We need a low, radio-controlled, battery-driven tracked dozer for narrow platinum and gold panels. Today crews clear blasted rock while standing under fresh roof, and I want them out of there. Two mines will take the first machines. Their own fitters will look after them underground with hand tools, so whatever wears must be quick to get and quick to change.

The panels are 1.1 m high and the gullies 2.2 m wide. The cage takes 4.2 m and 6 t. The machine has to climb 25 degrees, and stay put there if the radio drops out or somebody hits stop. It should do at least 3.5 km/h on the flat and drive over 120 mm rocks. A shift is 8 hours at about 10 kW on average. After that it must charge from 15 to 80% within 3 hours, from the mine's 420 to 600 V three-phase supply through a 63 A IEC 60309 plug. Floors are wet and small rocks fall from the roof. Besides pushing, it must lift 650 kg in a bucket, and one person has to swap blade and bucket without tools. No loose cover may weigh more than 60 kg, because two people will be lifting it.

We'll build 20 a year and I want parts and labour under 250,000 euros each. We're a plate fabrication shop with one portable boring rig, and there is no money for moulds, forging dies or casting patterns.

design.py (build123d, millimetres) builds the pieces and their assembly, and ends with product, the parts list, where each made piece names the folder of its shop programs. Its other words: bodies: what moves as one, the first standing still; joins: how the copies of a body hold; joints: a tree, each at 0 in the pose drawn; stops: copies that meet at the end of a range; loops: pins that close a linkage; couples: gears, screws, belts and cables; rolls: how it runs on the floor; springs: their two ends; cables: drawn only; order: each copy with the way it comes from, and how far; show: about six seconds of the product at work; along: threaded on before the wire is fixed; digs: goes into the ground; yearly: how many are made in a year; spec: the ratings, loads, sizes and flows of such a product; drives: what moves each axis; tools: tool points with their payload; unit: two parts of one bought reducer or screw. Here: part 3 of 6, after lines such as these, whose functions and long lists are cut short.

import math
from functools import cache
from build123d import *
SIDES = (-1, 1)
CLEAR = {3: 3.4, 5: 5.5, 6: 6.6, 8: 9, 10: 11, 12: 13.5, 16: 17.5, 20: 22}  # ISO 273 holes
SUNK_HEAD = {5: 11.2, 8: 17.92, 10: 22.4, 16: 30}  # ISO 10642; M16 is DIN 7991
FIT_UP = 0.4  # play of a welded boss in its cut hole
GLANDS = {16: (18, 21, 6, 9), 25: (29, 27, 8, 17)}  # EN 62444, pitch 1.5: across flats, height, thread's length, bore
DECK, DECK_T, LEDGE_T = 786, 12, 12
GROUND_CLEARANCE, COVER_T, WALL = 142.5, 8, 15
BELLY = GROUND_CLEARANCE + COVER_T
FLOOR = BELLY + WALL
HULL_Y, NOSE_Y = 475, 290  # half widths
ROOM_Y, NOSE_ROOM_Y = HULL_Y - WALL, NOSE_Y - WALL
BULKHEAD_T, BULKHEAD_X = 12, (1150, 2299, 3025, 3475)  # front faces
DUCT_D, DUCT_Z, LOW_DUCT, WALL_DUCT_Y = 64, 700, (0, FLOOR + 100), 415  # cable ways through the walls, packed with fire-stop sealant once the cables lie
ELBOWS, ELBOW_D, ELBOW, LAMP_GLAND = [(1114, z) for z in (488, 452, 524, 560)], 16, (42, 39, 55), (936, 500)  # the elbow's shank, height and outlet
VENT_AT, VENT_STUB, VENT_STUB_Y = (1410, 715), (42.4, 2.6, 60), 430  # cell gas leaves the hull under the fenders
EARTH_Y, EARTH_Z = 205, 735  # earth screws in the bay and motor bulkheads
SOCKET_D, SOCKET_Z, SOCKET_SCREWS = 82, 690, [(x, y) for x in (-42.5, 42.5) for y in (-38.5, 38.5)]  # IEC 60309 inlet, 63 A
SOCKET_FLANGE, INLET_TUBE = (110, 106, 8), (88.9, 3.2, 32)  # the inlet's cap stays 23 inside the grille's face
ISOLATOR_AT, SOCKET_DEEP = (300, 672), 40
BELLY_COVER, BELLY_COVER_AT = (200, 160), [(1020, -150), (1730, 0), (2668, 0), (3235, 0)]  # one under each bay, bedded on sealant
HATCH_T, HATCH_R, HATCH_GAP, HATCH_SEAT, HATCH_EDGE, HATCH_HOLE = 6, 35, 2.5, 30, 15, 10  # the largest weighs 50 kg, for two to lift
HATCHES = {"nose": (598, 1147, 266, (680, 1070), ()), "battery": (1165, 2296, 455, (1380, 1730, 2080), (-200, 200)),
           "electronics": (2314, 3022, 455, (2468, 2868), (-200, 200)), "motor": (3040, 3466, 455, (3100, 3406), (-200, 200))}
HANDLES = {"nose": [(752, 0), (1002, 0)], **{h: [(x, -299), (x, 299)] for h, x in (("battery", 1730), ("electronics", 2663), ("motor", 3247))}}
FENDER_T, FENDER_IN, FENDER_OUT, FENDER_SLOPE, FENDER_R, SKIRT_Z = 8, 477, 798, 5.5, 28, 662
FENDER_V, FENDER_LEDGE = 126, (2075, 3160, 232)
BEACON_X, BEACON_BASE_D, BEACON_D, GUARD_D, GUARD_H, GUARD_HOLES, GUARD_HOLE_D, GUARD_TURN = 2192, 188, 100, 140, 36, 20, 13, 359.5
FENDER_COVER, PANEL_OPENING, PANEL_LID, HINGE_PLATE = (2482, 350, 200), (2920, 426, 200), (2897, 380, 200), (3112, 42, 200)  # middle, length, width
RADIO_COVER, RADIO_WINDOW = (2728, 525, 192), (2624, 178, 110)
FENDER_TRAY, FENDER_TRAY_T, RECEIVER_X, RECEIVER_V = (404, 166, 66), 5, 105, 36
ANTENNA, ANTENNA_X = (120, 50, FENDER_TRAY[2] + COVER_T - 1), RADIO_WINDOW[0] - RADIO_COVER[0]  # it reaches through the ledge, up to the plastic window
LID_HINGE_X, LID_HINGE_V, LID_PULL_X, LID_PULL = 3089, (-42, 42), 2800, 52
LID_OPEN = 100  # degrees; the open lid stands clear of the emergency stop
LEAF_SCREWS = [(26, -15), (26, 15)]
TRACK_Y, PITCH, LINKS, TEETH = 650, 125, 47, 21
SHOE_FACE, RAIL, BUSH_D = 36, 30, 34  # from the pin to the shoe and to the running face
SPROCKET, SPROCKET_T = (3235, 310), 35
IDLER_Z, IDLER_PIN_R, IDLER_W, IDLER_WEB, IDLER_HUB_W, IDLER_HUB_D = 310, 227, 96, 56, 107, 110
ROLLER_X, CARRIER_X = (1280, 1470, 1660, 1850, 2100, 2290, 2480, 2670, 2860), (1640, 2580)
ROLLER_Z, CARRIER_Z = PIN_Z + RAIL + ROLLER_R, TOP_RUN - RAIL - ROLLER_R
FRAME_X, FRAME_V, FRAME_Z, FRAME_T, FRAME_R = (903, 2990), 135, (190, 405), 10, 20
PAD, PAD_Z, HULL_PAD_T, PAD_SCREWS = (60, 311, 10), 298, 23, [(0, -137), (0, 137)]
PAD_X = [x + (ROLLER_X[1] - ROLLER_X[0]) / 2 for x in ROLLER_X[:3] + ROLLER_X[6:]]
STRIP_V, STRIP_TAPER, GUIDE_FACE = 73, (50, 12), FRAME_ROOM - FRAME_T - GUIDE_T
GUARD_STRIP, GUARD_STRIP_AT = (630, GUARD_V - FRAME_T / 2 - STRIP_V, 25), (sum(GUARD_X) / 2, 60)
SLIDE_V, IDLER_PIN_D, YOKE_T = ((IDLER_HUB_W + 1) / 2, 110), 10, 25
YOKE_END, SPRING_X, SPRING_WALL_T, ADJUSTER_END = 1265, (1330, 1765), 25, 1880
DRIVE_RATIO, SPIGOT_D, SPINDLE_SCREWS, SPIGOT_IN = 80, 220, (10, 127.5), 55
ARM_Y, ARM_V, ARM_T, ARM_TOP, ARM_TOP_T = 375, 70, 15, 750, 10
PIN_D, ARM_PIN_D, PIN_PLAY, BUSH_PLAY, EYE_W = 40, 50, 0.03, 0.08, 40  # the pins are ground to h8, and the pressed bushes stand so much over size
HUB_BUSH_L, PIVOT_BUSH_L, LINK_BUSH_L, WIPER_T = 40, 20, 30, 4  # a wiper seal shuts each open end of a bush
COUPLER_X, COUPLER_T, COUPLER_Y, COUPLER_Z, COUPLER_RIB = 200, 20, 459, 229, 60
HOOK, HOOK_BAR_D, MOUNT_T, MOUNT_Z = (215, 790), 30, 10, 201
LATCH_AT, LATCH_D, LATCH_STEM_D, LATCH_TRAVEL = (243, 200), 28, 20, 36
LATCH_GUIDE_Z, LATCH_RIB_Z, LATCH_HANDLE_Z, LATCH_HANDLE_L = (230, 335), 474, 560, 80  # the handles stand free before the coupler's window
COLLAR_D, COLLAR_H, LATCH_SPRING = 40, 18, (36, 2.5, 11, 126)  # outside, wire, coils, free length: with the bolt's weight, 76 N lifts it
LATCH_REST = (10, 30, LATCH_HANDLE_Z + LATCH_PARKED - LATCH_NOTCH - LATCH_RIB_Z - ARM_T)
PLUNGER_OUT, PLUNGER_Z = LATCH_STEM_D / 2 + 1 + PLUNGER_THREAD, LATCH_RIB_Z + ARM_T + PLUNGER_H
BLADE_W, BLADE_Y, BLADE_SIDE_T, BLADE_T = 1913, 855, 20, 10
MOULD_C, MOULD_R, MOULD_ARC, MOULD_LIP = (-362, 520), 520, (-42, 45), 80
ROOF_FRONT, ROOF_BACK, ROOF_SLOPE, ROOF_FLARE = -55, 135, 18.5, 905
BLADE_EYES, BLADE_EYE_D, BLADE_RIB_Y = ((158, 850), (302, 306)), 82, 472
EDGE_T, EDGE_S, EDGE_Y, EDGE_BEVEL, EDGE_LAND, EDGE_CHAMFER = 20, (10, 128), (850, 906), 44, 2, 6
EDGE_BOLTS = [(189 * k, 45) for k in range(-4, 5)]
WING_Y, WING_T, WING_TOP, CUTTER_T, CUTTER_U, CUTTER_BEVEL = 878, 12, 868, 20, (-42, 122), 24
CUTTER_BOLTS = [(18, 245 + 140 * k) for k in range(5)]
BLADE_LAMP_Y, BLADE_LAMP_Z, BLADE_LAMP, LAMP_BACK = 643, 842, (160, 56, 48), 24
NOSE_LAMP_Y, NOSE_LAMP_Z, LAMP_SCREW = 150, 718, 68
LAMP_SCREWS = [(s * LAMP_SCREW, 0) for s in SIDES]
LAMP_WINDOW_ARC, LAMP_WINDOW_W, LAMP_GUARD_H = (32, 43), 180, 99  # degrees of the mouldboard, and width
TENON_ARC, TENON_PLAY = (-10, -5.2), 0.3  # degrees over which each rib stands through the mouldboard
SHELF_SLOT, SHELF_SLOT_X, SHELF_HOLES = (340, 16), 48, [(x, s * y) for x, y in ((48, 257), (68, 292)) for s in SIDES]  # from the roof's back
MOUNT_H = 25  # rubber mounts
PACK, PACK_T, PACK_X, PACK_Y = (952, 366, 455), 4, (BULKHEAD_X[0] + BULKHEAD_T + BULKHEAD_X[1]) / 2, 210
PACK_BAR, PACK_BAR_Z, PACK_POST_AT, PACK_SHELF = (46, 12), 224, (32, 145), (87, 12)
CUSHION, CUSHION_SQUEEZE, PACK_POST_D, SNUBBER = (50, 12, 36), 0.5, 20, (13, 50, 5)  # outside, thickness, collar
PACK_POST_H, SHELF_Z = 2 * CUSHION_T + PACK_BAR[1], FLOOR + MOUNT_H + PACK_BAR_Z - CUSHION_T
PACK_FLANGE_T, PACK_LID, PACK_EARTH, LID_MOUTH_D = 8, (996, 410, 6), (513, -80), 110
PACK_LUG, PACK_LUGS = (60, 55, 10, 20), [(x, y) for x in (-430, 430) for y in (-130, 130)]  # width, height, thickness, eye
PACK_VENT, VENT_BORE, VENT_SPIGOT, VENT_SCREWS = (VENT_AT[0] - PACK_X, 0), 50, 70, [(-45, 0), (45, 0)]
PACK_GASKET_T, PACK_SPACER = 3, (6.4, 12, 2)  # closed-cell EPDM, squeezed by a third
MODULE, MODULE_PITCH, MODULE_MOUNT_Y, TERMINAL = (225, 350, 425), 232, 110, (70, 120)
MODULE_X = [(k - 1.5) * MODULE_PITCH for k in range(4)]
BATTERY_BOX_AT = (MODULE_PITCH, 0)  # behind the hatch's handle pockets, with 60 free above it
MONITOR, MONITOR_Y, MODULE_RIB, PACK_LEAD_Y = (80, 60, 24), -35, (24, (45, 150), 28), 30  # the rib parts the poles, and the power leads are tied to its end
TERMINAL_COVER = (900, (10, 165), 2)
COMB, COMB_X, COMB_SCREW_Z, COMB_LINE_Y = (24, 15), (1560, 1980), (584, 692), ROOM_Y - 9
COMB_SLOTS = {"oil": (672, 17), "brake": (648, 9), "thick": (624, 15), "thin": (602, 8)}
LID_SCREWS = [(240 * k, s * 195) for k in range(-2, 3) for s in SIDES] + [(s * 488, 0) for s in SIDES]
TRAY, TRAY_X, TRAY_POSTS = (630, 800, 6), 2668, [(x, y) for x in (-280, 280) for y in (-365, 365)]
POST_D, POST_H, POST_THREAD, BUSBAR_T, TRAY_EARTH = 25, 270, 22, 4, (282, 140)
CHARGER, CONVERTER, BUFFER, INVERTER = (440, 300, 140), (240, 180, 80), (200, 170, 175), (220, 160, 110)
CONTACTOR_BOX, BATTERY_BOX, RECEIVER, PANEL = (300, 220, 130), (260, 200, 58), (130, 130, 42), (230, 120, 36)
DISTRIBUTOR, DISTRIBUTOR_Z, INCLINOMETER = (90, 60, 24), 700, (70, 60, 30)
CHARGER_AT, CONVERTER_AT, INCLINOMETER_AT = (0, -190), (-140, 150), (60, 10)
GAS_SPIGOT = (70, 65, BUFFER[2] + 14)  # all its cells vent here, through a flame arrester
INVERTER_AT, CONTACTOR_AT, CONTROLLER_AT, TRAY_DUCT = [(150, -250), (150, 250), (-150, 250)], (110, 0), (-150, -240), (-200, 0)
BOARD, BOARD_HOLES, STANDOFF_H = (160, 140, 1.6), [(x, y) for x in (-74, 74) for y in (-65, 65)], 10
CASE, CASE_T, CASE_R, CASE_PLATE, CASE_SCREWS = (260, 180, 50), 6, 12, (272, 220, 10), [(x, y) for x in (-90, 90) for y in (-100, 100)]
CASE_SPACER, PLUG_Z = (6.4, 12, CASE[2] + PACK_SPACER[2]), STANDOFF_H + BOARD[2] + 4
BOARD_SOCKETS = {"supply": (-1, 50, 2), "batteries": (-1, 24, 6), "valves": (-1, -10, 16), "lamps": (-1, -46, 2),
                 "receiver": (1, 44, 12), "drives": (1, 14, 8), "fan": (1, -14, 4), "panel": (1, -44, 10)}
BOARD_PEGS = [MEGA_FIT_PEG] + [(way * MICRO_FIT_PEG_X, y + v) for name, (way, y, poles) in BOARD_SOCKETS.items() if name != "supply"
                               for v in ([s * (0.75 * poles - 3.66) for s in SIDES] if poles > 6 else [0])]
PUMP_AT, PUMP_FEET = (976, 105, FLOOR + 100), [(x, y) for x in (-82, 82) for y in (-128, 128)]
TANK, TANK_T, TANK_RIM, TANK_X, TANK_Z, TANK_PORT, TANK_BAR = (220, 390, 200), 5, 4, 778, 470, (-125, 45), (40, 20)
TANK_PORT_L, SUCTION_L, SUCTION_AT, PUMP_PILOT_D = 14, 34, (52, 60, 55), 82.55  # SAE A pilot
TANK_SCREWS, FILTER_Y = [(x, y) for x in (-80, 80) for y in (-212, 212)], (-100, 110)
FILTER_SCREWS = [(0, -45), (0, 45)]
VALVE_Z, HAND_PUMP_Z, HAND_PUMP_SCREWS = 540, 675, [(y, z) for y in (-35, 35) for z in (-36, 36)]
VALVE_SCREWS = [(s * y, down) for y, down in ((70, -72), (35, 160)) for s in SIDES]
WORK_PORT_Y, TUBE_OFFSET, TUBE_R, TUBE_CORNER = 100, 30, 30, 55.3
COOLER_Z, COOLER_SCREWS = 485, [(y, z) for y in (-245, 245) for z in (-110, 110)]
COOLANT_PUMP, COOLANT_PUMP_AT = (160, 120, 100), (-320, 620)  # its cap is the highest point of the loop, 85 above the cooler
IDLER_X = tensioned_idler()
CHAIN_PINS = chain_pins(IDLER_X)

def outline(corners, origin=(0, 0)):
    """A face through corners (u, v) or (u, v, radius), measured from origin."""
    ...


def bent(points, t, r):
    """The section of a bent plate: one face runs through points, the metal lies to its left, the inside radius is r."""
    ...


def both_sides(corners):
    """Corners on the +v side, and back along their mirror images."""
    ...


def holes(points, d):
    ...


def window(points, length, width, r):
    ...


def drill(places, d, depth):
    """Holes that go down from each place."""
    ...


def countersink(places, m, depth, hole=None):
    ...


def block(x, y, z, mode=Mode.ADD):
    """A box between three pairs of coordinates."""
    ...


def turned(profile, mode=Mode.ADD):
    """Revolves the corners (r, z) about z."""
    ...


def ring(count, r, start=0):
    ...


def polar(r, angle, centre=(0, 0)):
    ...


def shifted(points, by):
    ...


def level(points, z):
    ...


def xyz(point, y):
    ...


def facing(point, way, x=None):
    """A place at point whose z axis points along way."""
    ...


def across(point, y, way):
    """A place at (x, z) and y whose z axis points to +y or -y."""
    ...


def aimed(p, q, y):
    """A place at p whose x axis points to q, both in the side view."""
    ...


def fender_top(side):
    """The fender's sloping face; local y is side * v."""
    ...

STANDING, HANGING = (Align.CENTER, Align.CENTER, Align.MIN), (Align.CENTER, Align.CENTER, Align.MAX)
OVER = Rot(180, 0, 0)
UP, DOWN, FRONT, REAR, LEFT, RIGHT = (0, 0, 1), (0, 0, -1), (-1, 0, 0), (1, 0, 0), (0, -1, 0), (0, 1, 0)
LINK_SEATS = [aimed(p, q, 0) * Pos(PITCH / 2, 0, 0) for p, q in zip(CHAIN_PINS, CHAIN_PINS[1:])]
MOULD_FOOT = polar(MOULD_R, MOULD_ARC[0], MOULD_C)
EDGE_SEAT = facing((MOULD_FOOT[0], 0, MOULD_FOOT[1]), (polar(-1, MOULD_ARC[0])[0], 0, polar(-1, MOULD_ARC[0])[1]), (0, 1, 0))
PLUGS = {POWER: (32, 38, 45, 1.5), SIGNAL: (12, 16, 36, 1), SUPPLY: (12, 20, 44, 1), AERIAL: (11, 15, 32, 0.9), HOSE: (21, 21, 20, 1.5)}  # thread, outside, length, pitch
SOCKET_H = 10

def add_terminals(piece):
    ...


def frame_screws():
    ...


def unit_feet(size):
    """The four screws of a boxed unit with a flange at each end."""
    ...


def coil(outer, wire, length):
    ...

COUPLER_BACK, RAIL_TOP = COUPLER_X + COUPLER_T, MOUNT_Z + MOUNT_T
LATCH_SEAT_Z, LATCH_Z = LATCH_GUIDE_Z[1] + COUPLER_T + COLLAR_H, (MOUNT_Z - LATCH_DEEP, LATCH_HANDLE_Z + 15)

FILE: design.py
@cache
def make_latch_bolt():
    r, stem, shoulder, length = LATCH_D / 2, LATCH_STEM_D / 2, LATCH_RIB_Z - LATCH_TRAVEL - LATCH_Z[0], LATCH_Z[1] - LATCH_Z[0]
    with BuildPart() as part:
        turned([(0, 0), (r - 4, 0), (r, 9), (r, shoulder - 1), (r - 1, shoulder), (stem, shoulder), (stem, length - 1), (stem - 1, length), (0, length)])
        drill([facing((0, r, z - LATCH_Z[0]), (0, 1, 0)) for z in (PLUNGER_Z, LATCH_HANDLE_Z)], 12, LATCH_D)
        drill([facing((0, r, LATCH_SEAT_Z - COLLAR_H / 2 - LATCH_Z[0]), (0, 1, 0))], 6, LATCH_D)
    return part.part


@cache
def make_latch_collar():
    bore, r = LATCH_D / 2 + 0.1, COLLAR_D / 2
    with BuildPart() as part:
        turned([(bore + 0.5, 0), (r - 0.5, 0), (r, 0.5), (r, COLLAR_H - 0.5), (r - 0.5, COLLAR_H), (bore + 0.5, COLLAR_H), (bore, COLLAR_H - 0.5), (bore, 0.5)])
        drill([facing((0, r, COLLAR_H / 2), RIGHT)], 6, 2 * r)
    return part.part


@cache
def make_latch_rest():
    """Lifted and given a quarter turn, the handle lies in the notch and keeps the bolt open."""
    t, width, high = LATCH_REST
    with BuildPart() as part:
        with BuildSketch(Plane.YZ):
            add(outline([(-width / 2, 0), (width / 2, 0), (width / 2, high, 5), (-width / 2, high, 5)]))
            holes([(0, high + 3.5)], 13)
        extrude(amount=t)
    return part.part


@cache
def make_latch_spring():
    return coil(*LATCH_SPRING[:2], LATCH_RIB_Z - LATCH_SEAT_Z)


# Blade

@cache
def make_mouldboard():
    foot, lip = MOULD_ARC[0], polar(MOULD_LIP, MOULD_ARC[0] - 90)
    with BuildPart() as part:
        with BuildSketch(Plane.XZ):
            add(blade_sector(*MOULD_ARC))
            ends = [polar(r, foot, MOULD_C) for r in (MOULD_R, MOULD_R + BLADE_T)]
            add(outline(ends + shifted(ends[::-1], lip)))
        extrude(amount=BLADE_Y, both=True)
        for s in SIDES:  # lamp windows, and slots for the ribs
            extrude(Plane.XZ.offset(-s * BLADE_LAMP_Y) * blade_sector(*LAMP_WINDOW_ARC), amount=LAMP_WINDOW_W / 2, both=True, mode=Mode.SUBTRACT)
            extrude(Plane.XZ.offset(-s * BLADE_RIB_Y) * blade_sector(TENON_ARC[0] - TENON_PLAY, TENON_ARC[1] + TENON_PLAY), amount=(BLADE_SIDE_T + FIT_UP) / 2, both=True, mode=Mode.SUBTRACT)
        drill([EDGE_SEAT * at for at in level(EDGE_BOLTS, 0)], CLEAR[16], BLADE_T)
    return part.part


def blade_sector(start, end):
    with BuildSketch() as sector:
        with BuildLine():
            for r in (MOULD_R, MOULD_R + BLADE_T):
                CenterArc(MOULD_C, r, start, end - start)
            for a in (start, end):
                Line(polar(MOULD_R, a, MOULD_C), polar(MOULD_R + BLADE_T, a, MOULD_C))
        make_face()
    return sector.sketch


def mould_back(z):
    return MOULD_C[0] + math.sqrt((MOULD_R + BLADE_T) ** 2 - (z - MOULD_C[1]) ** 2)


def blade_lamp_screws():
    return [(s * BLADE_LAMP_Y + y, BLADE_LAMP_Z) for s in SIDES for y in (-LAMP_SCREW, LAMP_SCREW)]


@cache
def make_blade_roof():
    crest, slope = polar(MOULD_R + BLADE_T, MOULD_ARC[1], MOULD_C), math.tan(math.radians(ROOF_SLOPE))
    inside = ROOF_BACK - BLADE_T
    front, corner = (ROOF_FRONT, crest[1] + slope * (ROOF_FRONT - crest[0])), (inside, crest[1] + slope * (inside - crest[0]))
    foot = MOULD_C[1] + math.sqrt((MOULD_R + BLADE_T) ** 2 - (inside - MOULD_C[0]) ** 2)
    with BuildPart() as part:
        with BuildSketch(Plane.XZ):
            add(bent([front, corner, (inside, foot)], BLADE_T, 2 * BLADE_T))
        extrude(amount=BLADE_Y, both=True)
        with BuildSketch(Plane(aimed(front, corner, 0))):  # flared over the wings
            for s in SIDES:
                add(outline([(0, s * BLADE_Y), (0, s * ROOF_FLARE), (18, s * ROOF_FLARE), (72, s * BLADE_Y)]))
        extrude(amount=BLADE_T)
        drill([facing((ROOF_BACK, y, z), (1, 0, 0)) for y, z in blade_lamp_screws()], 6, BLADE_T)
        with BuildSketch(Plane.YZ.offset(ROOF_BACK)), Locations(*[(s * BLADE_LAMP_Y, BLADE_LAMP_Z) for s in SIDES]):  # the lamps go in from behind
            RectangleRounded(2 * LAMP_SCREW - 20, BLADE_LAMP[1] + 2, 8)
        extrude(amount=-BLADE_T, mode=Mode.SUBTRACT)
    return part.part


HEEL_TOP = 420
HEEL = [(mould_back(210), 200), (186, 200), (mould_back(HEEL_TOP) + BLADE_T + 0.2, HEEL_TOP)]


@cache
def make_blade_heel():
    """Boxes the mouldboard's lower half"""
    with BuildPart() as part:
        with BuildSketch(Plane.XZ):
            add(bent(HEEL, BLADE_T, 2 * BLADE_T))
        extrude(amount=BLADE_Y, both=True)
    return part.part


@cache
def make_blade_side():
    front = WING_Y - BLADE_Y
    toe = polar(100, MOULD_ARC[0] - 90, MOULD_FOOT)
    with BuildPart() as part:
        with BuildSketch(Plane.XZ):
            add(outline([(front, 908), (108, 946, 20), (232, 915, 70), (232, 440, 70), (430, 291, 66), (-22, 80, 8), (toe[0] + 1, toe[1]), (front, MOULD_FOOT[1] - 3)]))
            holes(BLADE_EYES, BLADE_EYE_D)
        extrude(amount=BLADE_SIDE_T / 2, both=True)
    return part.part


@cache
def make_blade_rib():
    with BuildPart() as part:
        with BuildSketch(Plane.XZ):
            add(outline([HEEL[1], (246, HEEL[1][1], 20), (246, 915, 60), (ROOF_BACK, 938), (ROOF_BACK, HEEL_TOP + 1), (HEEL[2][0], HEEL_TOP + 1)]))
            holes([MOULD_C], 2 * (MOULD_R + BLADE_T))
            add(blade_sector(*TENON_ARC))
        extrude(amount=BLADE_SIDE_T / 2, both=True)
    return part.part


@cache
def make_blade_mount():
    web, r = COUPLER_X - MOUNT_T, HOOK_BAR_D / 2
    apex = (web, HOOK[1] + (r + MOUNT_T) * math.tan(math.radians(67.5)))
    with BuildPart() as part:
        with BuildSketch(Plane.XZ):
            add(bent([polar(110, -45, apex), apex, (web, MOUNT_Z), (280, MOUNT_Z)], MOUNT_T, r))
        extrude(amount=BLADE_RIB_Y - BLADE_SIDE_T / 2, both=True)
        drill([Pos(LATCH_AT[0], s * LATCH_AT[1], RAIL_TOP) for s in SIDES], LATCH_D + 2, MOUNT_T)
    return part.part


@cache
def make_mount_shelf():
    with BuildPart() as part:
        with BuildSketch():
            Rectangle(HOOK[0] + 5 - ROOF_BACK, 2 * BLADE_RIB_Y - BLADE_SIDE_T, align=(Align.MIN, Align.CENTER))
            with Locations((SHELF_SLOT_X, 0)):
                SlotOverall(*SHELF_SLOT, rotation=90, mode=Mode.SUBTRACT)
            holes(SHELF_HOLES, 12)
        extrude(amount=MOUNT_T)
    return part.part


@cache
def make_blade_wing():
    """u runs outward at 45 degrees, so the mouldboard meets it in an ellipse."""
    with BuildPart() as part:
        with BuildSketch():
            add(outline([(-240, WING_TOP), (70, WING_TOP), (70, 135), (-14, 192), (-36, 172), (-240, 172)]))
            with Locations((-MOULD_C[0] * math.sqrt(2), MOULD_C[1])):
                Ellipse(MOULD_R * math.sqrt(2), MOULD_R, mode=Mode.INTERSECT)
            holes(CUTTER_BOLTS, CLEAR[16])
        extrude(amount=WING_T / 2, both=True)
    return part.part


@cache
def make_left_side_cutter():
    (inner, outer), run = CUTTER_U, CUTTER_T / math.tan(math.radians(CUTTER_BEVEL))
    with BuildPart() as part:
        with BuildSketch():
            add(outline([(inner, WING_TOP), (outer, WING_TOP), (outer, 80), (outer - 30, 80), (inner, 204)]))
        extrude(amount=CUTTER_T)
        with BuildSketch(Plane.XZ):
            add(outline([(outer, EDGE_LAND), (outer, EDGE_LAND + CUTTER_T), (outer - run, EDGE_LAND + CUTTER_T)]))
        extrude(amount=-WING_TOP, mode=Mode.SUBTRACT)
        countersink(level(CUTTER_BOLTS, CUTTER_T), 16, CUTTER_T)
    return part.part


@cache
def make_right_side_cutter():
    with BuildPart() as part:
        add(mirror(make_left_side_cutter(), Plane.YZ, mode=Mode.PRIVATE))
    return part.part


@cache
def make_cutting_edge():
    (top, tip), run = EDGE_S, EDGE_T / math.tan(math.radians(EDGE_BEVEL))
    with BuildPart() as part:
        with BuildSketch():
            add(outline([(-EDGE_Y[0], top), (EDGE_Y[0], top), (EDGE_Y[1], tip), (-EDGE_Y[1], tip)]))
        extrude(amount=EDGE_T, dir=(0, 0, 1))
        with BuildSketch(Plane.YZ):
            add(outline([(tip, EDGE_LAND), (tip, EDGE_LAND + EDGE_T), (tip - run, EDGE_LAND + EDGE_T)]))
            add(outline([(top, EDGE_T - EDGE_CHAMFER), (top + EDGE_CHAMFER, EDGE_T), (top, EDGE_T)]))
        extrude(amount=EDGE_Y[1], both=True, mode=Mode.SUBTRACT)
        countersink(level(EDGE_BOLTS, EDGE_T), 16, EDGE_T)
    return part.part


def lamp(depth):
    with BuildPart() as part:
        with BuildSketch():
            RectangleRounded(*BLADE_LAMP[:2], 8)
        extrude(amount=8)
        with BuildSketch(Plane.XY.offset(8)):
            RectangleRounded(2 * LAMP_SCREW - 22, BLADE_LAMP[1], 8)
        extrude(amount=depth - 8)
        drill(level(LAMP_SCREWS, 8), CLEAR[6], 8)
    return part.part


@cache
def make_blade_lamp():
    with BuildPart() as part:
        add(lamp(BLADE_LAMP[2]))
        extrude(Plane.XZ * outline([(-58, 0), (-44, -LAMP_BACK), (44, -LAMP_BACK), (58, 0)]), amount=BLADE_LAMP[1] / 2, both=True)
        with Locations(*[(s * x, 0, -LAMP_BACK) for s in SIDES for x in (16, 26, 36)]):  # cooling fins
            Box(5, BLADE_LAMP[1], 14, align=STANDING, mode=Mode.SUBTRACT)
        add_terminals("Blade lamp")
    return part.part


@cache
def make_nose_lamp():
    return lamp(22)


@cache
def make_lamp_guard():
    """Welded all round into the mouldboard's window, level with its face. Each bar bears 10 kN."""
    with BuildPart() as part:
        with BuildSketch():
            Rectangle(LAMP_WINDOW_W - FIT_UP, LAMP_GUARD_H)
            with Locations((0, 10)), GridLocations(22, 0, 5, 1):
                SlotOverall(58, 12, rotation=90, mode=Mode.SUBTRACT)
            with Locations((0, -34)):
                SlotOverall(130, 10, mode=Mode.SUBTRACT)
            holes([(s * 72, 10) for s in SIDES], 12)
        extrude(amount=-BLADE_T)
    return part.part


# Battery packs

@cache
def make_battery_case():
    half, high = PACK[0] / 2, PACK[2]
    with BuildPart() as part:
        with BuildSketch(Plane.XZ):
            add(bent([(-half, high), (-half, 0), (half, 0), (half, high)], PACK_T, PACK_T))
        extrude(amount=PACK[1] / 2 - PACK_T, both=True)
        drill([Pos(x, s * MODULE_MOUNT_Y, PACK_T) for x in MODULE_X for s in SIDES], CLEAR[10], PACK_T)
    return part.part


@cache
def make_battery_case_side():
    """Its ears carry the bars."""
    half, high, (reach, t) = PACK[0] / 2, PACK[2], PACK_BAR
    end = [(half, 0, 2 * PACK_T), (half, PACK_BAR_Z), (half + reach, PACK_BAR_Z), (half + reach, PACK_BAR_Z + t + 4), (half, PACK_BAR_Z + 100), (half, high)]
    with BuildPart() as part:
        with BuildSketch(Plane.XZ):
            add(outline(end + [(-x, *rest) for x, *rest in end[::-1]]))
        extrude(amount=PACK_T / 2, both=True)
    return part.part


@cache
def make_pack_bar():
    (reach, t), (x, y) = PACK_BAR, PACK_POST_AT
    with BuildPart() as part:
        with BuildSketch():
            Rectangle(reach, PACK[1] - 2 * PACK_T, align=(Align.MIN, Align.CENTER))
            with Locations(*[(x + reach / 2, s * y) for s in SIDES]):
                SlotCenterToCenter(reach, CUSHION[2], mode=Mode.SUBTRACT)
        extrude(amount=t)
    return part.part


def shelf_posts():
    return [(PACK_X - PACK[0] / 2 - PACK_POST_AT[0] - BULKHEAD_X[0] - BULKHEAD_T, s * PACK_Y + k * PACK_POST_AT[1]) for s in SIDES for k in SIDES]


@cache
def make_pack_shelf():
    with BuildPart() as part:
        with BuildSketch():
            Rectangle(PACK_SHELF[0], 2 * ROOM_Y, align=(Align.MIN, Align.CENTER))
            holes(shelf_posts(), PACK_POST_D + FIT_UP)
        extrude(amount=-PACK_SHELF[1])
    return part.part


@cache
def make_pack_post():
    r = PACK_POST_D / 2
    with BuildPart() as part:
        turned([(0, -PACK_SHELF[1]), (r, -PACK_SHELF[1]), (r, PACK_POST_H - 3), (r - 1, PACK_POST_H), (0, PACK_POST_H)])
        drill([Pos(0, 0, PACK_POST_H)], 12, 22)
    return part.part


@cache
def make_pack_cushion():
    """Its collar stands on z = 0, in the bar's slot."""
    (outside, t, collar), bore, deep = CUSHION, PACK_POST_D / 2, PACK_BAR[1] / 2 - 0.5
    with BuildPart() as part:
        turned([(bore, -t), (outside / 2, -t), (outside / 2, 0), (collar / 2, 0), (collar / 2, deep - 2), (collar / 2 - 2, deep), (bore, deep)])
    return part.part


@cache
def make_pack_foot():
    with BuildPart() as part:
        turned([(0, 0), (25, 0), (25, MOUNT_H), (5, MOUNT_H), (5, MOUNT_H + 18), (0, MOUNT_H + 18)])
    return part.part


COMB_SEATS = [facing((COMB[0], z, COMB[1] / 2), REAR) for z in COMB_SCREW_Z]


@cache
def make_line_comb():
    """The wall, on x = 0, shuts its slots."""
    low, high = COMB_SCREW_Z[0] - 8, COMB_SCREW_Z[1] + 8
    with BuildPart() as part:
        with BuildSketch():
            add(outline([(0, low), (COMB[0], low, 2), (COMB[0], high, 2), (0, high)]))
            for z, width in COMB_SLOTS.values():
                with Locations((0, z)):
                    SlotCenterToCenter(2 * (ROOM_Y - COMB_LINE_Y), width, mode=Mode.SUBTRACT)
        extrude(amount=COMB[1])
        drill(COMB_SEATS, CLEAR[5], COMB[0])
    return part.part

def pack_mouth():
    window([(0, 0)], PACK[0] - 2 * PACK_T, PACK[1] - 2 * PACK_T, 5)


@cache
def make_pack_flange():
    """The lid's screws lie outside the case, and the earth screw has a tab."""
    with BuildPart() as part:
        with BuildSketch():
            RectangleRounded(*PACK_LID[:2], 10)
            with Locations((PACK_LID[0] / 2, PACK_EARTH[1])):
                RectangleRounded(60, 36, 10)
            pack_mouth()
            holes([*LID_SCREWS, PACK_EARTH], 6)
        extrude(amount=PACK_FLANGE_T)
    return part.part


@cache
def make_pack_gasket():
    with BuildPart() as part:
        with BuildSketch():
            RectangleRounded(*PACK_LID[:2], 10)
            pack_mouth()
            holes(LID_SCREWS, PACK_SPACER[1])
        extrude(amount=PACK_GASKET_T)
    return part.part


@cache
def make_battery_lid():
    with BuildPart() as part:
        with BuildSketch():
            RectangleRounded(*PACK_LID[:2], 10)
            holes([BATTERY_BOX_AT], LID_MOUTH_D)  # the battery box and the vent close their holes with gaskets of their own
            holes([PACK_VENT], VENT_BORE)
            holes(shifted(unit_feet(BATTERY_BOX), BATTERY_BOX_AT) + shifted(VENT_SCREWS, PACK_VENT), 6)
            holes(LID_SCREWS, CLEAR[6])
        extrude(amount=PACK_LID[2])
    return part.part


@cache
def make_pack_lug():
    """Four shackles lift the pack out by its lid."""
    width, high, t, eye = PACK_LUG
    with BuildPart() as part:
        with BuildSketch(Plane.XZ):
            add(outline([(-width / 2, 0), (width / 2, 0), (width / 2, high, 24), (-width / 2, high, 24)]))
            holes([(0, high - 24)], eye)
        extrude(amount=t / 2, both=True)
    return part.part


@cache
def make_pack_vent():
    """Its spigot looks along y."""
    axis = VENT_AT[1] - PACK_LIDS[0].position.Z
    with BuildPart() as part:
        with BuildSketch():
            SlotOverall(110, 70)
            holes(VENT_SCREWS, CLEAR[6])
        extrude(amount=6)
        turned([(0, 0), (32, 0), (32, axis + 26, 10), (0, axis + 26)])
        with Locations(facing((0, 0, axis), RIGHT)):
            Cylinder(VENT_STUB[0] / 2, VENT_SPIGOT, align=STANDING)
        drill([OVER], VENT_BORE, 10)
    return part.part


def module_terminals():
    return [(s * TERMINAL[0], TERMINAL[1]) for s in SIDES]


@cache
def make_battery_module():
    (length, width, high), (rib, span, rise) = MODULE, MODULE_RIB
    with BuildPart() as part:
        with BuildSketch():
            RectangleRounded(length, width, 10)
        extrude(amount=high)
        with Locations(*level(module_terminals(), high)):
            Cylinder(14, 8, align=STANDING)
        with Locations((0, MONITOR_Y, high)):
            Box(*MONITOR, align=STANDING)  # cell monitor
        block((-rib / 2, rib / 2), span, (high, high + rise))
        add_terminals("Battery module")
        drill(level(module_terminals(), high + 8), 8, 20)
        drill([Pos(0, TERMINAL[1], high + rise)], 5, 12)
        drill([Pos(0, s * MODULE_MOUNT_Y, 0) * OVER for s in SIDES], 10, 20)
    return part.part


@cache
def make_busbar():
    span = MODULE_PITCH - 2 * TERMINAL[0]
    with BuildPart() as part:
        with BuildSketch():
            SlotCenterToCenter(span, 30)
            holes([(s * span / 2, 0) for s in SIDES], CLEAR[8])
        extrude(amount=BUSBAR_T)
    return part.part


@cache
def make_pack_fuse():
    """Lies in the middle of the string, in place of a busbar."""
    with BuildPart() as part:
        add(make_busbar())
        with Locations((0, 0, BUSBAR_T + 2)):
            Cylinder(12, 56, rotation=(0, 90, 0))
    return part.part


@cache
def make_terminal_cover():
    """Lies over the poles, busbars, fuse and leads, which rise through its notch."""
    length, (inner, outer), t = TERMINAL_COVER
    with BuildPart() as part:
        with BuildSketch():
            with Locations((0, (inner + outer) / 2)):
                RectangleRounded(length, outer - inner, 10)
            holes([BATTERY_BOX_AT], LID_MOUTH_D + 10)
            holes([(x, TERMINAL[1]) for x in MODULE_X], CLEAR[6])
        extrude(amount=t)
    return part.part


@cache
def make_cable_lug(m):
    with BuildPart() as part:
        with BuildSketch():
            add(outline(both_sides([(-10, 8, 6), (16, 8)])))
            holes([(0, 0)], m + 0.4)
        extrude(amount=4)
        extrude(Plane((15, 0, 5.5), z_dir=REAR) * Face(Wire.make_circle(5.4)), amount=20)
    return part.part


@cache
def make_rubber_mount():
    with BuildPart() as part:
        turned([(0, 13), (5, 13), (5, 0), (25, 0), (25, MOUNT_H), (5, MOUNT_H), (5, MOUNT_H + 18), (0, MOUNT_H + 18)])
    return part.part


# Electrics

def boxed_unit(piece, size, m=6, fins=0):
    """A sealed case on a flanged base for screws of size m; an air-cooled one has fins on its lid."""
    length, width, high = size
    with BuildPart() as part:
        Box(length + 44, width, m, align=STANDING)
        with BuildSketch():
            RectangleRounded(length, width, 10)
        extrude(amount=high)
        if fins:
            with Locations((0, 0, high)), GridLocations(0, (width - 20) / fins, 1, fins):
                Box(length - 90, (width - 20) / fins / 2, 12, align=HANGING, mode=Mode.SUBTRACT)
        drill(level(unit_feet(size), m), CLEAR[m], m)
        add_terminals(piece)
    return part.part


@cache
def make_battery_box():
    with BuildPart() as part:
        add(boxed_unit("Battery box", BATTERY_BOX))
        turned([(LID_MOUTH_D / 2 - r, z) for r, z in ((5, 0), (1, 0), (1, -10), (5, -10))])  # an insulating collar keeps the leads off the lid
    return part.part


@cache
def make_charger():
    return boxed_unit("Charger", CHARGER)


@cache
def make_inclinometer():
    return boxed_unit("Inclinometer", INCLINOMETER)


@cache
def make_converter():
    return boxed_unit("Converter", CONVERTER, fins=8)


@cache
def make_buffer_battery():
    with BuildPart() as part:
        add(boxed_unit("Buffer battery", BUFFER))
        with Locations(GAS_SPIGOT):
            Cylinder(4, 14, align=HANGING)
    return part.part


@cache
def make_inverter():
    return boxed_unit("Inverter", INVERTER)


@cache
def make_contactor_box():
    return boxed_unit("Contactor box", CONTACTOR_BOX)


@cache
def make_radio_receiver():
    return boxed_unit("Radio receiver", RECEIVER, 5)


@cache
def make_antenna():
    return boxed_unit("Antenna", ANTENNA, 5)


@cache
def make_lamp_distributor():
    return boxed_unit("Lamp distributor", DISTRIBUTOR, 5)


@cache
def make_plug(kind):
    thread, outside, length, _ = PLUGS[kind]
    r = outside / 2
    with BuildPart() as part:
        turned([(0, SOCKET_H + 1), (thread / 2, SOCKET_H + 1), (thread / 2, 0), (r, 0), (r, 16), (0.85 * r, 17), (0.85 * r, length - 8), (0.65 * r, length), (0, length)])
    return part.part


@cache
def make_operator_panel():
    with BuildPart() as part:
        add(boxed_unit("Operator panel", PANEL, 5))
        block((-100, 20), (-45, 45), (PANEL[2] - 2, PANEL[2]), Mode.SUBTRACT)  # display
        with Locations((68, 0, PANEL[2])), GridLocations(44, 50, 2, 2):
            Cylinder(14, 10, align=STANDING)  # key switch and buttons
    return part.part


def lower_tray_screws():
    return [p for size, at in ((CHARGER, CHARGER_AT), (CONVERTER, CONVERTER_AT), (INCLINOMETER, INCLINOMETER_AT)) for p in shifted(unit_feet(size), at)]


def upper_tray_screws():
    return [p for size, at in [*((INVERTER, at) for at in INVERTER_AT), (CONTACTOR_BOX, CONTACTOR_AT)] for p in shifted(unit_feet(size), at)]


@cache
def make_lower_tray():
    with BuildPart() as part:
        with BuildSketch():
            RectangleRounded(*TRAY[:2], 20)
            holes(TRAY_POSTS, CLEAR[10])
            holes(lower_tray_screws(), 6)
        extrude(amount=TRAY[2])
    return part.part


@cache
def make_upper_tray():
    with BuildPart() as part:
        with BuildSketch():
            RectangleRounded(*TRAY[:2], 20)
            holes(TRAY_POSTS, CLEAR[10])
            holes(upper_tray_screws() + shifted(CASE_SCREWS, CONTROLLER_AT) + [TRAY_EARTH], 6)
            window([TRAY_DUCT], 130, 180, 30)
        extrude(amount=TRAY[2])
    return part.part


@cache
def make_tray_post():
    with BuildPart() as part:
        Cylinder(POST_D / 2, POST_H, align=STANDING)
        drill([Pos(0, 0, POST_H), OVER], 10, POST_THREAD)
    return part.part


@cache
def make_controller_board():
    with BuildPart() as part:
        with BuildSketch():
            Rectangle(*BOARD[:2])
            holes(BOARD_HOLES, 3.2)
            holes(BOARD_PEGS, 3)
        extrude(amount=BOARD[2])
    return part.part


@cache
def make_controller_cover():
    with BuildPart() as part:
        with BuildSketch():
            RectangleRounded(*CASE_PLATE)
            holes(CASE_SCREWS, CLEAR[6])
        extrude(amount=CASE_T)
    return part.part


@cache
def make_controller_base():
    with BuildPart() as part:
        add(make_controller_cover())
        drill(level(BOARD_HOLES, CASE_T), 3, CASE_T)
    return part.part


CASE_GLANDS = [facing((way * CASE[0] / 2, y, PLUG_Z), (way, 0, 0)) for way, y, _ in BOARD_SOCKETS.values()]


def case_ring(over):
    RectangleRounded(CASE[0] + 2 * over, CASE[1] + 2 * over, CASE_R + over)
    RectangleRounded(CASE[0] - 2 * (CASE_T + over), CASE[1] - 2 * (CASE_T + over), CASE_R - CASE_T - over, mode=Mode.SUBTRACT)


@cache
def make_controller_case():
    with BuildPart() as part:
        with BuildSketch():
            case_ring(0)
        extrude(amount=CASE[2])
        drill(CASE_GLANDS, 16, CASE_T)
    return part.part


@cache
def make_controller_gasket():
    with BuildPart() as part:
        with BuildSketch():
            case_ring(3)
        extrude(amount=-PACK_GASKET_T)
    return part.part


def socket_flange():
    with BuildPart() as part:
        with BuildSketch():
            RectangleRounded(*SOCKET_FLANGE[:2], 10)
            holes(SOCKET_SCREWS, CLEAR[6])
        extrude(amount=SOCKET_FLANGE[2])
    return part.part


@cache
def make_charging_socket():
    """With its cap screwed on."""
    with BuildPart() as part:
        add(socket_flange())
        turned([(0, -SOCKET_DEEP), (36, -SOCKET_DEEP), (SOCKET_D / 2 - 1, 0), (40, 8), (40, 66), (47, 66), (47, 98, 5), (0, 98)])
    return part.part


@cache
def make_battery_isolator():
    with BuildPart() as part:
        add(socket_flange())
        turned([(0, -SOCKET_DEEP), (SOCKET_D / 2 - 1, -SOCKET_DEEP), (SOCKET_D / 2 - 1, 8), (36, 8), (36, 70, 6), (0, 70)])
        block((-30, 30), (4, 18), (70, 100))  # handle
        with Locations((0, -17, 70)):
            Cylinder(13, 10, align=STANDING)  # cap of the jump-start socket
        add_terminals("Battery isolator")
    return part.part


@cache
def make_beacon():
    with BuildPart() as part:
        turned([(0, 0), (BEACON_D / 2, 0), (BEACON_D / 2, 40, 10), (0, 40)])
        drill([Pos(s * 35, 0, 0) * OVER for s in SIDES], 6, 12)
    return part.part


@cache
def make_stop_button():
    with BuildPart() as part:
        turned([(0, 39), (20, 39, 8), (20, 22), (9, 20), (9, 11), (14.75, 11), (14.75, 0), (11, 0), (11, -46), (0, -46)])
    return part.part


@cache
def make_stop_button_nut():
    return coil(29, 3.5, 6)


@cache
def make_grommet():
    with BuildPart() as part:
        turned([(DUCT_D / 2 - 5, -4), (DUCT_D / 2 + 6, -4), (DUCT_D / 2 + 6, 0), (DUCT_D / 2, 0), (DUCT_D / 2, BULKHEAD_T), (DUCT_D / 2 + 6, BULKHEAD_T),
                (DUCT_D / 2 + 6, BULKHEAD_T + 4), (DUCT_D / 2 - 5, BULKHEAD_T + 4)])
    return part.part


@cache
def make_gland(m):
    flats, high, thread, bore = GLANDS[m]
    with BuildPart() as part:
        hexagon(flats, 0.64 * high)
        turned([(0, -thread), (m / 2, -thread), (m / 2, high, 3), (0, high)])
        drill([Pos(0, 0, high)], bore, high + thread)
    return part.part


def hinge_leaf(way, knuckles):
    """The pin runs along y, 7 above the face that the leaf is screwed to."""
    with BuildPart() as part:
        block((way * 8, way * 40), (-27, 27), (-7, -3))
        for a, b in knuckles:
            block((0, way * 9), (a, b), (-6, -3))
            with Locations((0, (a + b) / 2, 0)):
                Cylinder(6.5, b - a, rotation=(90, 0, 0))
        if way < 0:  # a tooth comes down on the other leaf
            with Locations(Rot(0, -LID_OPEN, 0)):
                Box(11, 24, 6, align=(Align.MIN, Align.CENTER, Align.CENTER))
        Cylinder(3, 54, rotation=(90, 0, 0), mode=Mode.ADD if way > 0 else Mode.SUBTRACT)
        countersink([Pos(way * x, y, -3) for x, y in LEAF_SCREWS], 5, 4)
    return part.part


@cache
def make_hinge_base():
    return hinge_leaf(1, [(-27, -12), (12, 27)])


@cache
def make_hinge_leaf():
    return hinge_leaf(-1, [(-12, 12)])


@cache
def make_lid_pull():
    with BuildPart() as part:
        with BuildSketch():
            RectangleRounded(LID_PULL + 12, LID_PULL + 12, 8)
        extrude(amount=2)
        with BuildSketch():
            RectangleRounded(LID_PULL, LID_PULL, 6)
        extrude(amount=-18)
        half = LID_PULL / 2
        extrude(Plane.YZ * outline([(-half - 0.6, -COVER_T), (half + 0.6, -COVER_T), (half, -COVER_T - 5), (-half, -COVER_T - 5)]), amount=12, both=True)
        block((-20, 12), (-20, 20), (-15, 2), Mode.SUBTRACT)
    return part.part


# Hydraulics

@cache
def make_pump_motor():
    """Its axis runs along y. The pump asks 35 N m of it at the relief valve's 180 bar."""
    foot = FLOOR - PUMP_AT[2]
    with BuildPart() as part:
        Cylinder(85, 230, rotation=(90, 0, 0))
        block((-97, 97), (-143, 143), (foot, foot + 14))
        block((-50, 50), (-100, 100), (foot, -60))
        block((-45, 40), (-52, 30), (70, 118))
        with Locations((0, -145, 0)):
            Cylinder(70, 60, rotation=(90, 0, 0))  # bell housing
        drill(level(PUMP_FEET, foot + 14), CLEAR[10], 14)
        drill([across((s * 53, 0), -175, -1) for s in SIDES], 10, 22)  # SAE A two-bolt flange
        drill([across((0, 0), -175, -1)], PUMP_PILOT_D, 7)
        add_terminals("Pump motor")
    return part.part


@cache
def make_gear_pump():
    with BuildPart() as part:
        with BuildSketch():
            SlotOverall(132, 90)
        extrude(amount=12)
        with BuildSketch():
            RectangleRounded(84, 100, 20)
        extrude(amount=110)
        Cylinder(PUMP_PILOT_D / 2 - 0.02, 6, align=HANGING)
        x, y, z = SUCTION_AT
        block((-18, x + 17), (y - 24, y), (z - 18, z + 18))  # suction flange
        drill([facing(SUCTION_AT, RIGHT)], 19, 14)
        drill([Pos(s * 53, 0, 12) for s in SIDES], CLEAR[10], 12)
        add_terminals("Gear pump")
    return part.part


@cache
def make_tank_bar():
    with BuildPart() as part:
        Box(TANK_BAR[0], 2 * NOSE_ROOM_Y, TANK_BAR[1], align=HANGING)
        drill([Pos(0, y, 0) for _, y in TANK_SCREWS[:2]], 8, TANK_BAR[1])
    return part.part


@cache
def make_tank_base():
    with BuildPart() as part:
        with BuildSketch():
            RectangleRounded(TANK[0] + 12, TANK[1] + 62, 10)
            holes(TANK_SCREWS, CLEAR[8])
        extrude(amount=TRAY[2])
    return part.part


@cache
def make_tank_shell():
    length, width, high = TANK
    with BuildPart() as part:
        with BuildSketch(Plane.YZ):
            add(bent([(width / 2, 0), (width / 2, high), (-width / 2, high), (-width / 2, 0)], TANK_T, TANK_T))
        extrude(amount=length / 2, both=True)
        drill([Pos(0, y, high) for y in FILTER_Y], 60, TANK_T)
        drill([at for y in FILTER_Y for at in level(shifted(FILTER_SCREWS, (0, y)), high)], 5, TANK_T)
    return part.part


@cache
def make_tank_end():
    half, high = TANK[1] / 2 - TANK_T, TANK[2] - TANK_T
    with BuildPart() as part:
        with BuildSketch(Plane.YZ):
            add(outline([(-half, 0), (half, 0), (half, high, TANK_T + 0.5), (-half, high, TANK_T + 0.5)]))
        extrude(amount=TANK_T, dir=REAR)
    return part.part


@cache
def make_tank_outlet_end():
    with BuildPart() as part:
        add(make_tank_end())
        drill([facing((TANK_T, *TANK_PORT), REAR)], 34, TANK_T)
    return part.part


@cache
def make_tank_port():
    with BuildPart() as part:
        turned([(13, -TANK_T), (16.8, -TANK_T), (16.8, 0), (21, 0), (21, TANK_PORT_L), (13, TANK_PORT_L)])  # ISO 9974 port, M26 x 1.5
    return part.part


@cache
def make_suction_fitting():
    with BuildPart() as part:
        hexagon(32, 8)
        turned([(0, -16), (13, -16), (13, 8), (16, 10), (16, SUCTION_L), (0, SUCTION_L)])
        drill([Pos(0, 0, SUCTION_L)], 19, SUCTION_L + 16)
    return part.part


@cache
def make_bulkhead_elbow():
    """Its shoulder stands on z = 0, and its hose leaves along x."""
    shank, high, outlet = ELBOW
    with BuildPart() as part:
        hexagon(22, 5)
        turned([(0, -shank), (ELBOW_D / 2, -shank), (ELBOW_D / 2, high - 9), (0, high - 9)])
        block((-9, 9), (-9, 9), (high - 9, high + 9))
        revolve(outline([(9, 0), (9, 7), (18, 7), (18, 10.5), (32, 10.5), (32, 8.5), (outlet, 8.5), (outlet, 0)]).moved(Pos(0, 0, high)), Axis((0, 0, high), REAR))
    return part.part


@cache
def make_bulkhead_nut():
    with BuildPart() as part:
        hexagon(22, 6)
        drill([Pos(0, 0, 6)], ELBOW_D, 6)
    return part.part


def tank_top_unit(below, above):
    with BuildPart() as part:
        turned([(0, -below), (28, -below), (28, 0), (54, 0), (54, 5), (34, 5), (34, above, 6), (0, above)])
        drill(level(FILTER_SCREWS, 5), CLEAR[5], 5)
    return part.part


@cache
def make_return_filter():
    with BuildPart() as part:
        add(tank_top_unit(150, 45))
        add_terminals("Return filter")
    return part.part


@cache
def make_filler_breather():
    return tank_top_unit(80, 40)


@cache
def make_valve_block():
    """Lift, pitch and brake-release sections with their solenoids; z runs forward from the bulkhead."""
    with BuildPart() as part:
        block((-WORK_PORT_Y, WORK_PORT_Y), (-84, 172), (0, 12))
        block((-WORK_PORT_Y, WORK_PORT_Y), (-60, 134), (0, 85))
        block((-135, 135), (-60, -36), (0, 85))  # outlet section
        block((-135, 0), (110, 134), (0, 48))  # inlet section
        with Locations(*level([(x, y) for x in (-70, 70) for y in (-2, 62)] + [(0, -30)], 85)):
            Cylinder(20, 55, align=STANDING)
        drill(level(VALVE_SCREWS, 12), CLEAR[8], 12)
        drill([facing((0, -60, 40), LEFT)], 6, 10)  # to the brakes, through the hand pump
        add_terminals("Valve block")
    return part.part


@cache
def make_hand_pump():
    with BuildPart() as part:
        Box(100, 94, 12, align=STANDING)
        Box(110, 50, 60, align=STANDING)
        with Locations((0, 0, 60)):
            Cylinder(12, 60, align=STANDING)  # socket for the lever
        drill(level(HAND_PUMP_SCREWS, 12), CLEAR[8], 12)
        drill([facing((0, 25, 40), RIGHT)], 6, 10)
        add_terminals("Hand pump")
    return part.part


@cache
def make_coolant_pump():
    with BuildPart() as part:
        add(boxed_unit("Coolant pump", COOLANT_PUMP))
        with Locations(facing((-45, -COOLANT_PUMP[1] / 2, 60), LEFT)):
            Cylinder(22, 20, align=STANDING)  # pressure cap
    return part.part


@cache
def make_cooler():
    """Cores and fan on two feet; z runs rearward from the wall."""
    with BuildPart() as part:
        for s in SIDES:
            block((s * 215, s * 262), (-130, 130), (0, 12))
            block((s * 205, s * 228), (-130, 130), (0, 90))
        block((-205, 205), (-130, 130), (45, 90))
        with Locations((0, 0, 90)):
            Cylinder(125, 40, align=STANDING)
            Cylinder(118, 40, align=STANDING, mode=Mode.SUBTRACT)
            Cylinder(45, 45, align=STANDING)
        drill(level(COOLER_SCREWS, 12), CLEAR[8], 12)
        add_terminals("Cooler")
    return part.part


# Standard parts

HEXAGON = {10: (16, 6.4, 8.4), 12: (18, 7.5, 10.8), 16: (24, 10, 14.8), 20: (30, 12.5, 18), 24: (36, 15, 21.5)}  # across flats, head, nut
CAP_HEAD = {3: (5.5, 2.5), 5: (8.5, 4), 6: (10, 5), 8: (13, 6), 10: (16, 8), 12: (18, 10), 16: (24, 14)}  # head, key


def hexagon(flats, amount, z=0, mode=Mode.ADD):
    extrude(Plane.XY.offset(z) * outline(ring(6, flats / math.sqrt(3))), amount=amount, dir=(0, 0, 1), mode=mode)


@cache
def make_hex_bolt(m, length):
    with BuildPart() as part:
        hexagon(*HEXAGON[m][:2])
        Cylinder(m / 2, length, align=HANGING)
    return part.part


@cache
def make_cap_screw(m, length):
    with BuildPart() as part:
        Cylinder(CAP_HEAD[m][0] / 2, m, align=STANDING)
        Cylinder(m / 2, length, align=HANGING)
        hexagon(CAP_HEAD[m][1], m, 0.45 * m, Mode.SUBTRACT)
    return part.part


@cache
def make_button_screw(m, length):
    with BuildPart() as part:
        turned([(0, -length), (m / 2, -length), (m / 2, 0), (0.875 * m, 0), (0.875 * m, 0.2 * m), (0.45 * m, 0.55 * m), (0, 0.55 * m)])
        hexagon(2 * m / 3, m, 0.2 * m, Mode.SUBTRACT)
    return part.part


@cache
def make_sunk_screw(m, length):
    with BuildPart() as part:
        turned([(0, -length), (m / 2, -length), (m / 2, (m - SUNK_HEAD[m]) / 2), (SUNK_HEAD[m] / 2, 0), (0, 0)])
        hexagon(round(0.62 * m), m, -0.44 * m, Mode.SUBTRACT)
    return part.part


@cache
def make_nut(m):
    with BuildPart() as part:
        hexagon(HEXAGON[m][0], HEXAGON[m][2])
        Cylinder(m / 2, HEXAGON[m][2], align=STANDING, mode=Mode.SUBTRACT)
    return part.part


@cache
def make_sleeve(bore, outside, length):
    """A bush, a spacer, a washer or a spring pin."""
    return coil(outside, (outside - bore) / 2, length)


@cache
def make_wiper(pin, outside):
    """Its lip looks along z, lies on the pin and lets old grease out."""
    r, lip = outside / 2, (pin - PIN_PLAY) / 2
    with BuildPart() as part:
        turned([(lip + 0.8, 0), (r, 0), (r, WIPER_T), (r - 0.6, WIPER_T), (r - 0.6, 2), (lip + 0.4, WIPER_T), (lip, WIPER_T), (lip, WIPER_T - 0.6), (lip + 0.8, 1.5)])
    return part.part


@cache
def make_circlip():
    with BuildPart() as part:
        with BuildSketch():
            Circle(23.2)
            Circle(18.75, mode=Mode.SUBTRACT)
            with Locations((0, -21)):
                Rectangle(5.6, 10, mode=Mode.SUBTRACT)
        extrude(amount=1.75)
    return part.part


@cache
def make_grease_nipple():
    with BuildPart() as part:
        turned([(0, -5.5), (5, -5.5), (5, 0), (2.2, 0), (2.2, 6), (3.25, 7.5), (2, 10.5), (0, 10.5)])
        hexagon(11, 3)
    return part.part


@cache
def make_screw_plug(m, length):
    with BuildPart() as part:
        turned([(0, 0), (m / 2 - 1, 0), (m / 2, -1), (m / 2, 1 - length), (m / 2 - 1, -length), (0, -length)])
        hexagon(m / 2, length / 2, -length / 2, Mode.SUBTRACT)
    return part.part


@cache
def make_standoff():
    with BuildPart() as part:
        hexagon(5.5, STANDOFF_H)
        Cylinder(1.5, 6, align=HANGING)
        drill([Pos(0, 0, STANDOFF_H)], 3, 6)
    return part.part


# Where the copies stand

HERE = [Location()]
HATCH_Z = DECK - HATCH_T
POCKETS = [at for name in HATCHES for at in level(HANDLES[name], HATCH_Z)]
BELLY_COVERS = [Pos(*p, BELLY) * OVER for p in BELLY_COVER_AT]
TRACKS = [s * TRACK_Y for s in SIDES]
ARMS = [s * ARM_Y for s in SIDES]
ROLLERS = [(x, y, z) for y in TRACKS for xs, z in ((ROLLER_X, ROLLER_Z), (CARRIER_X, CARRIER_Z)) for x in xs]
ROLLER_SHAFTS = [Pos(x, y, z) * (OVER if z == ROLLER_Z else Location()) for x, y, z in ROLLERS]
SHOES = [Pos(0, y, 0) * at * Pos(0, 0, -SHOE_FACE) * OVER for y in TRACKS for at in LINK_SEATS]
SPINDLES = [facing((SPROCKET[0], s * HULL_Y, SPROCKET[1]), (0, s, 0), (-s, 0, 0)) for s in SIDES]
DRUMS = [aimed(SPROCKET, max(CHAIN_PINS), s * HULL_Y) * across((0, 0), 0, s) for s in SIDES]
MOTORS = [at * Pos(0, 0, -SPIGOT_IN) for at in SPINDLES]
YOKE_PADS = [facing((YOKE_END, y, IDLER_Z), (1, 0, 0)) for y in TRACKS]
HULL_PADS = [across((x, PAD_Z), s * HULL_Y, s) for s in SIDES for x in PAD_X]
FRAME_SEATS = [across(p, s * (TRACK_Y - FRAME_V), s) for s in SIDES for p in frame_screws()]
GUARD_STRIPS = [Pos(*xyz(GUARD_STRIP_AT, y + s * (STRIP_V + GUARD_STRIP[1]))) * Rot(90 + 90 * s, 0, 0) for y in TRACKS for s in SIDES]
SLIDE_ENDS = [across((IDLER_X, IDLER_Z), y + s * SLIDE_V[1], s) for y in TRACKS for s in SIDES]
FENDERS = [fender_top(s) * Pos(0, s * FENDER_V, 0) for s in SIDES]
PANEL_TRAY, RADIO_TRAY = (at * Pos(x, 0, -FENDER_T - COVER_T) for at, x in zip(FENDERS, (PANEL_LID[0], RADIO_COVER[0])))
PANEL_SEAT, RECEIVER_SEAT, ANTENNA_SEAT = (tray * Pos(x, 0, -FENDER_TRAY[2]) for tray, x in ((PANEL_TRAY, 0), (RADIO_TRAY, RECEIVER_X), (RADIO_TRAY, ANTENNA_X)))
HINGES = [FENDERS[0] * Pos(LID_HINGE_X, v, 7) for v in LID_HINGE_V]
PACKS = [Pos(PACK_X, s * PACK_Y, FLOOR + MOUNT_H) for s in SIDES]
PACK_RIMS = [at * Pos(0, 0, PACK[2] + PACK_FLANGE_T) for at in PACKS]
PACK_LIDS = [at * Pos(0, 0, PACK_SPACER[2] + PACK_LID[2]) for at in PACK_RIMS]  # top faces
BATTERY_BOXES = [at * Pos(*BATTERY_BOX_AT) for at in PACK_LIDS]
PACK_BARS = [at * Rot(0, 0, turn) * Pos(PACK[0] / 2, 0, PACK_BAR_Z) for at in PACKS for turn in (180, 0)]
SHELVES = [Pos(BULKHEAD_X[0] + BULKHEAD_T, 0, SHELF_Z), Pos(BULKHEAD_X[1], 0, SHELF_Z) * Rot(0, 0, 180)]
PACK_POSTS = [at * place for at in SHELVES for place in level(shelf_posts(), 0)]
COMBS = [facing((x, s * ROOM_Y, 0), (-s, 0, 0), (0, -s, 0)) * Pos(0, 0, -COMB[1] / 2) for s in SIDES for x in COMB_X]
POLE_Z, RIB_TOP = (PACK_T + MODULE[2] + z for z in (8, MODULE_RIB[2]))
PACK_VENTS = [at * Pos(*PACK_VENT) * Rot(0, 0, 90 - 90 * s) for s, at in zip(SIDES, PACK_LIDS)]
POLES = [p for x in MODULE_X for p in shifted(module_terminals(), (x, 0))]
LOWER, UPPER = (Pos(TRAY_X, 0, FLOOR + MOUNT_H + z) for z in (TRAY[2], 2 * TRAY[2] + POST_H))  # the trays' faces
CONTROLLER = UPPER * Pos(*CONTROLLER_AT, CASE_T)  # the face of its base
# Both ends of the earth straps of the packs and the trays, and the hull's end of the inlet's earth wire
EARTHS = [*[at * Pos(*PACK_EARTH) * Rot(0, 0, 90) for at in PACK_RIMS], UPPER * Pos(*TRAY_EARTH),
          *[facing((BULKHEAD_X[k] + BULKHEAD_T * (way == REAR), s * EARTH_Y, EARTH_Z), way, DOWN) for k, s, way in ((1, -1, FRONT), (1, 1, FRONT), (2, 1, FRONT), (2, -1, REAR))]]
TANK_SEAT, TANK_TOP = Pos(TANK_X, 0, TANK_Z + TRAY[2]), Pos(TANK_X, 0, TANK_Z + TRAY[2] + TANK[2])
TANK_OUTLET = TANK_SEAT * facing((TANK[0] / 2 - TANK_RIM, *TANK_PORT), REAR)
GEAR_PUMP = Pos(*PUMP_AT) * across((0, 0), -175, -1)
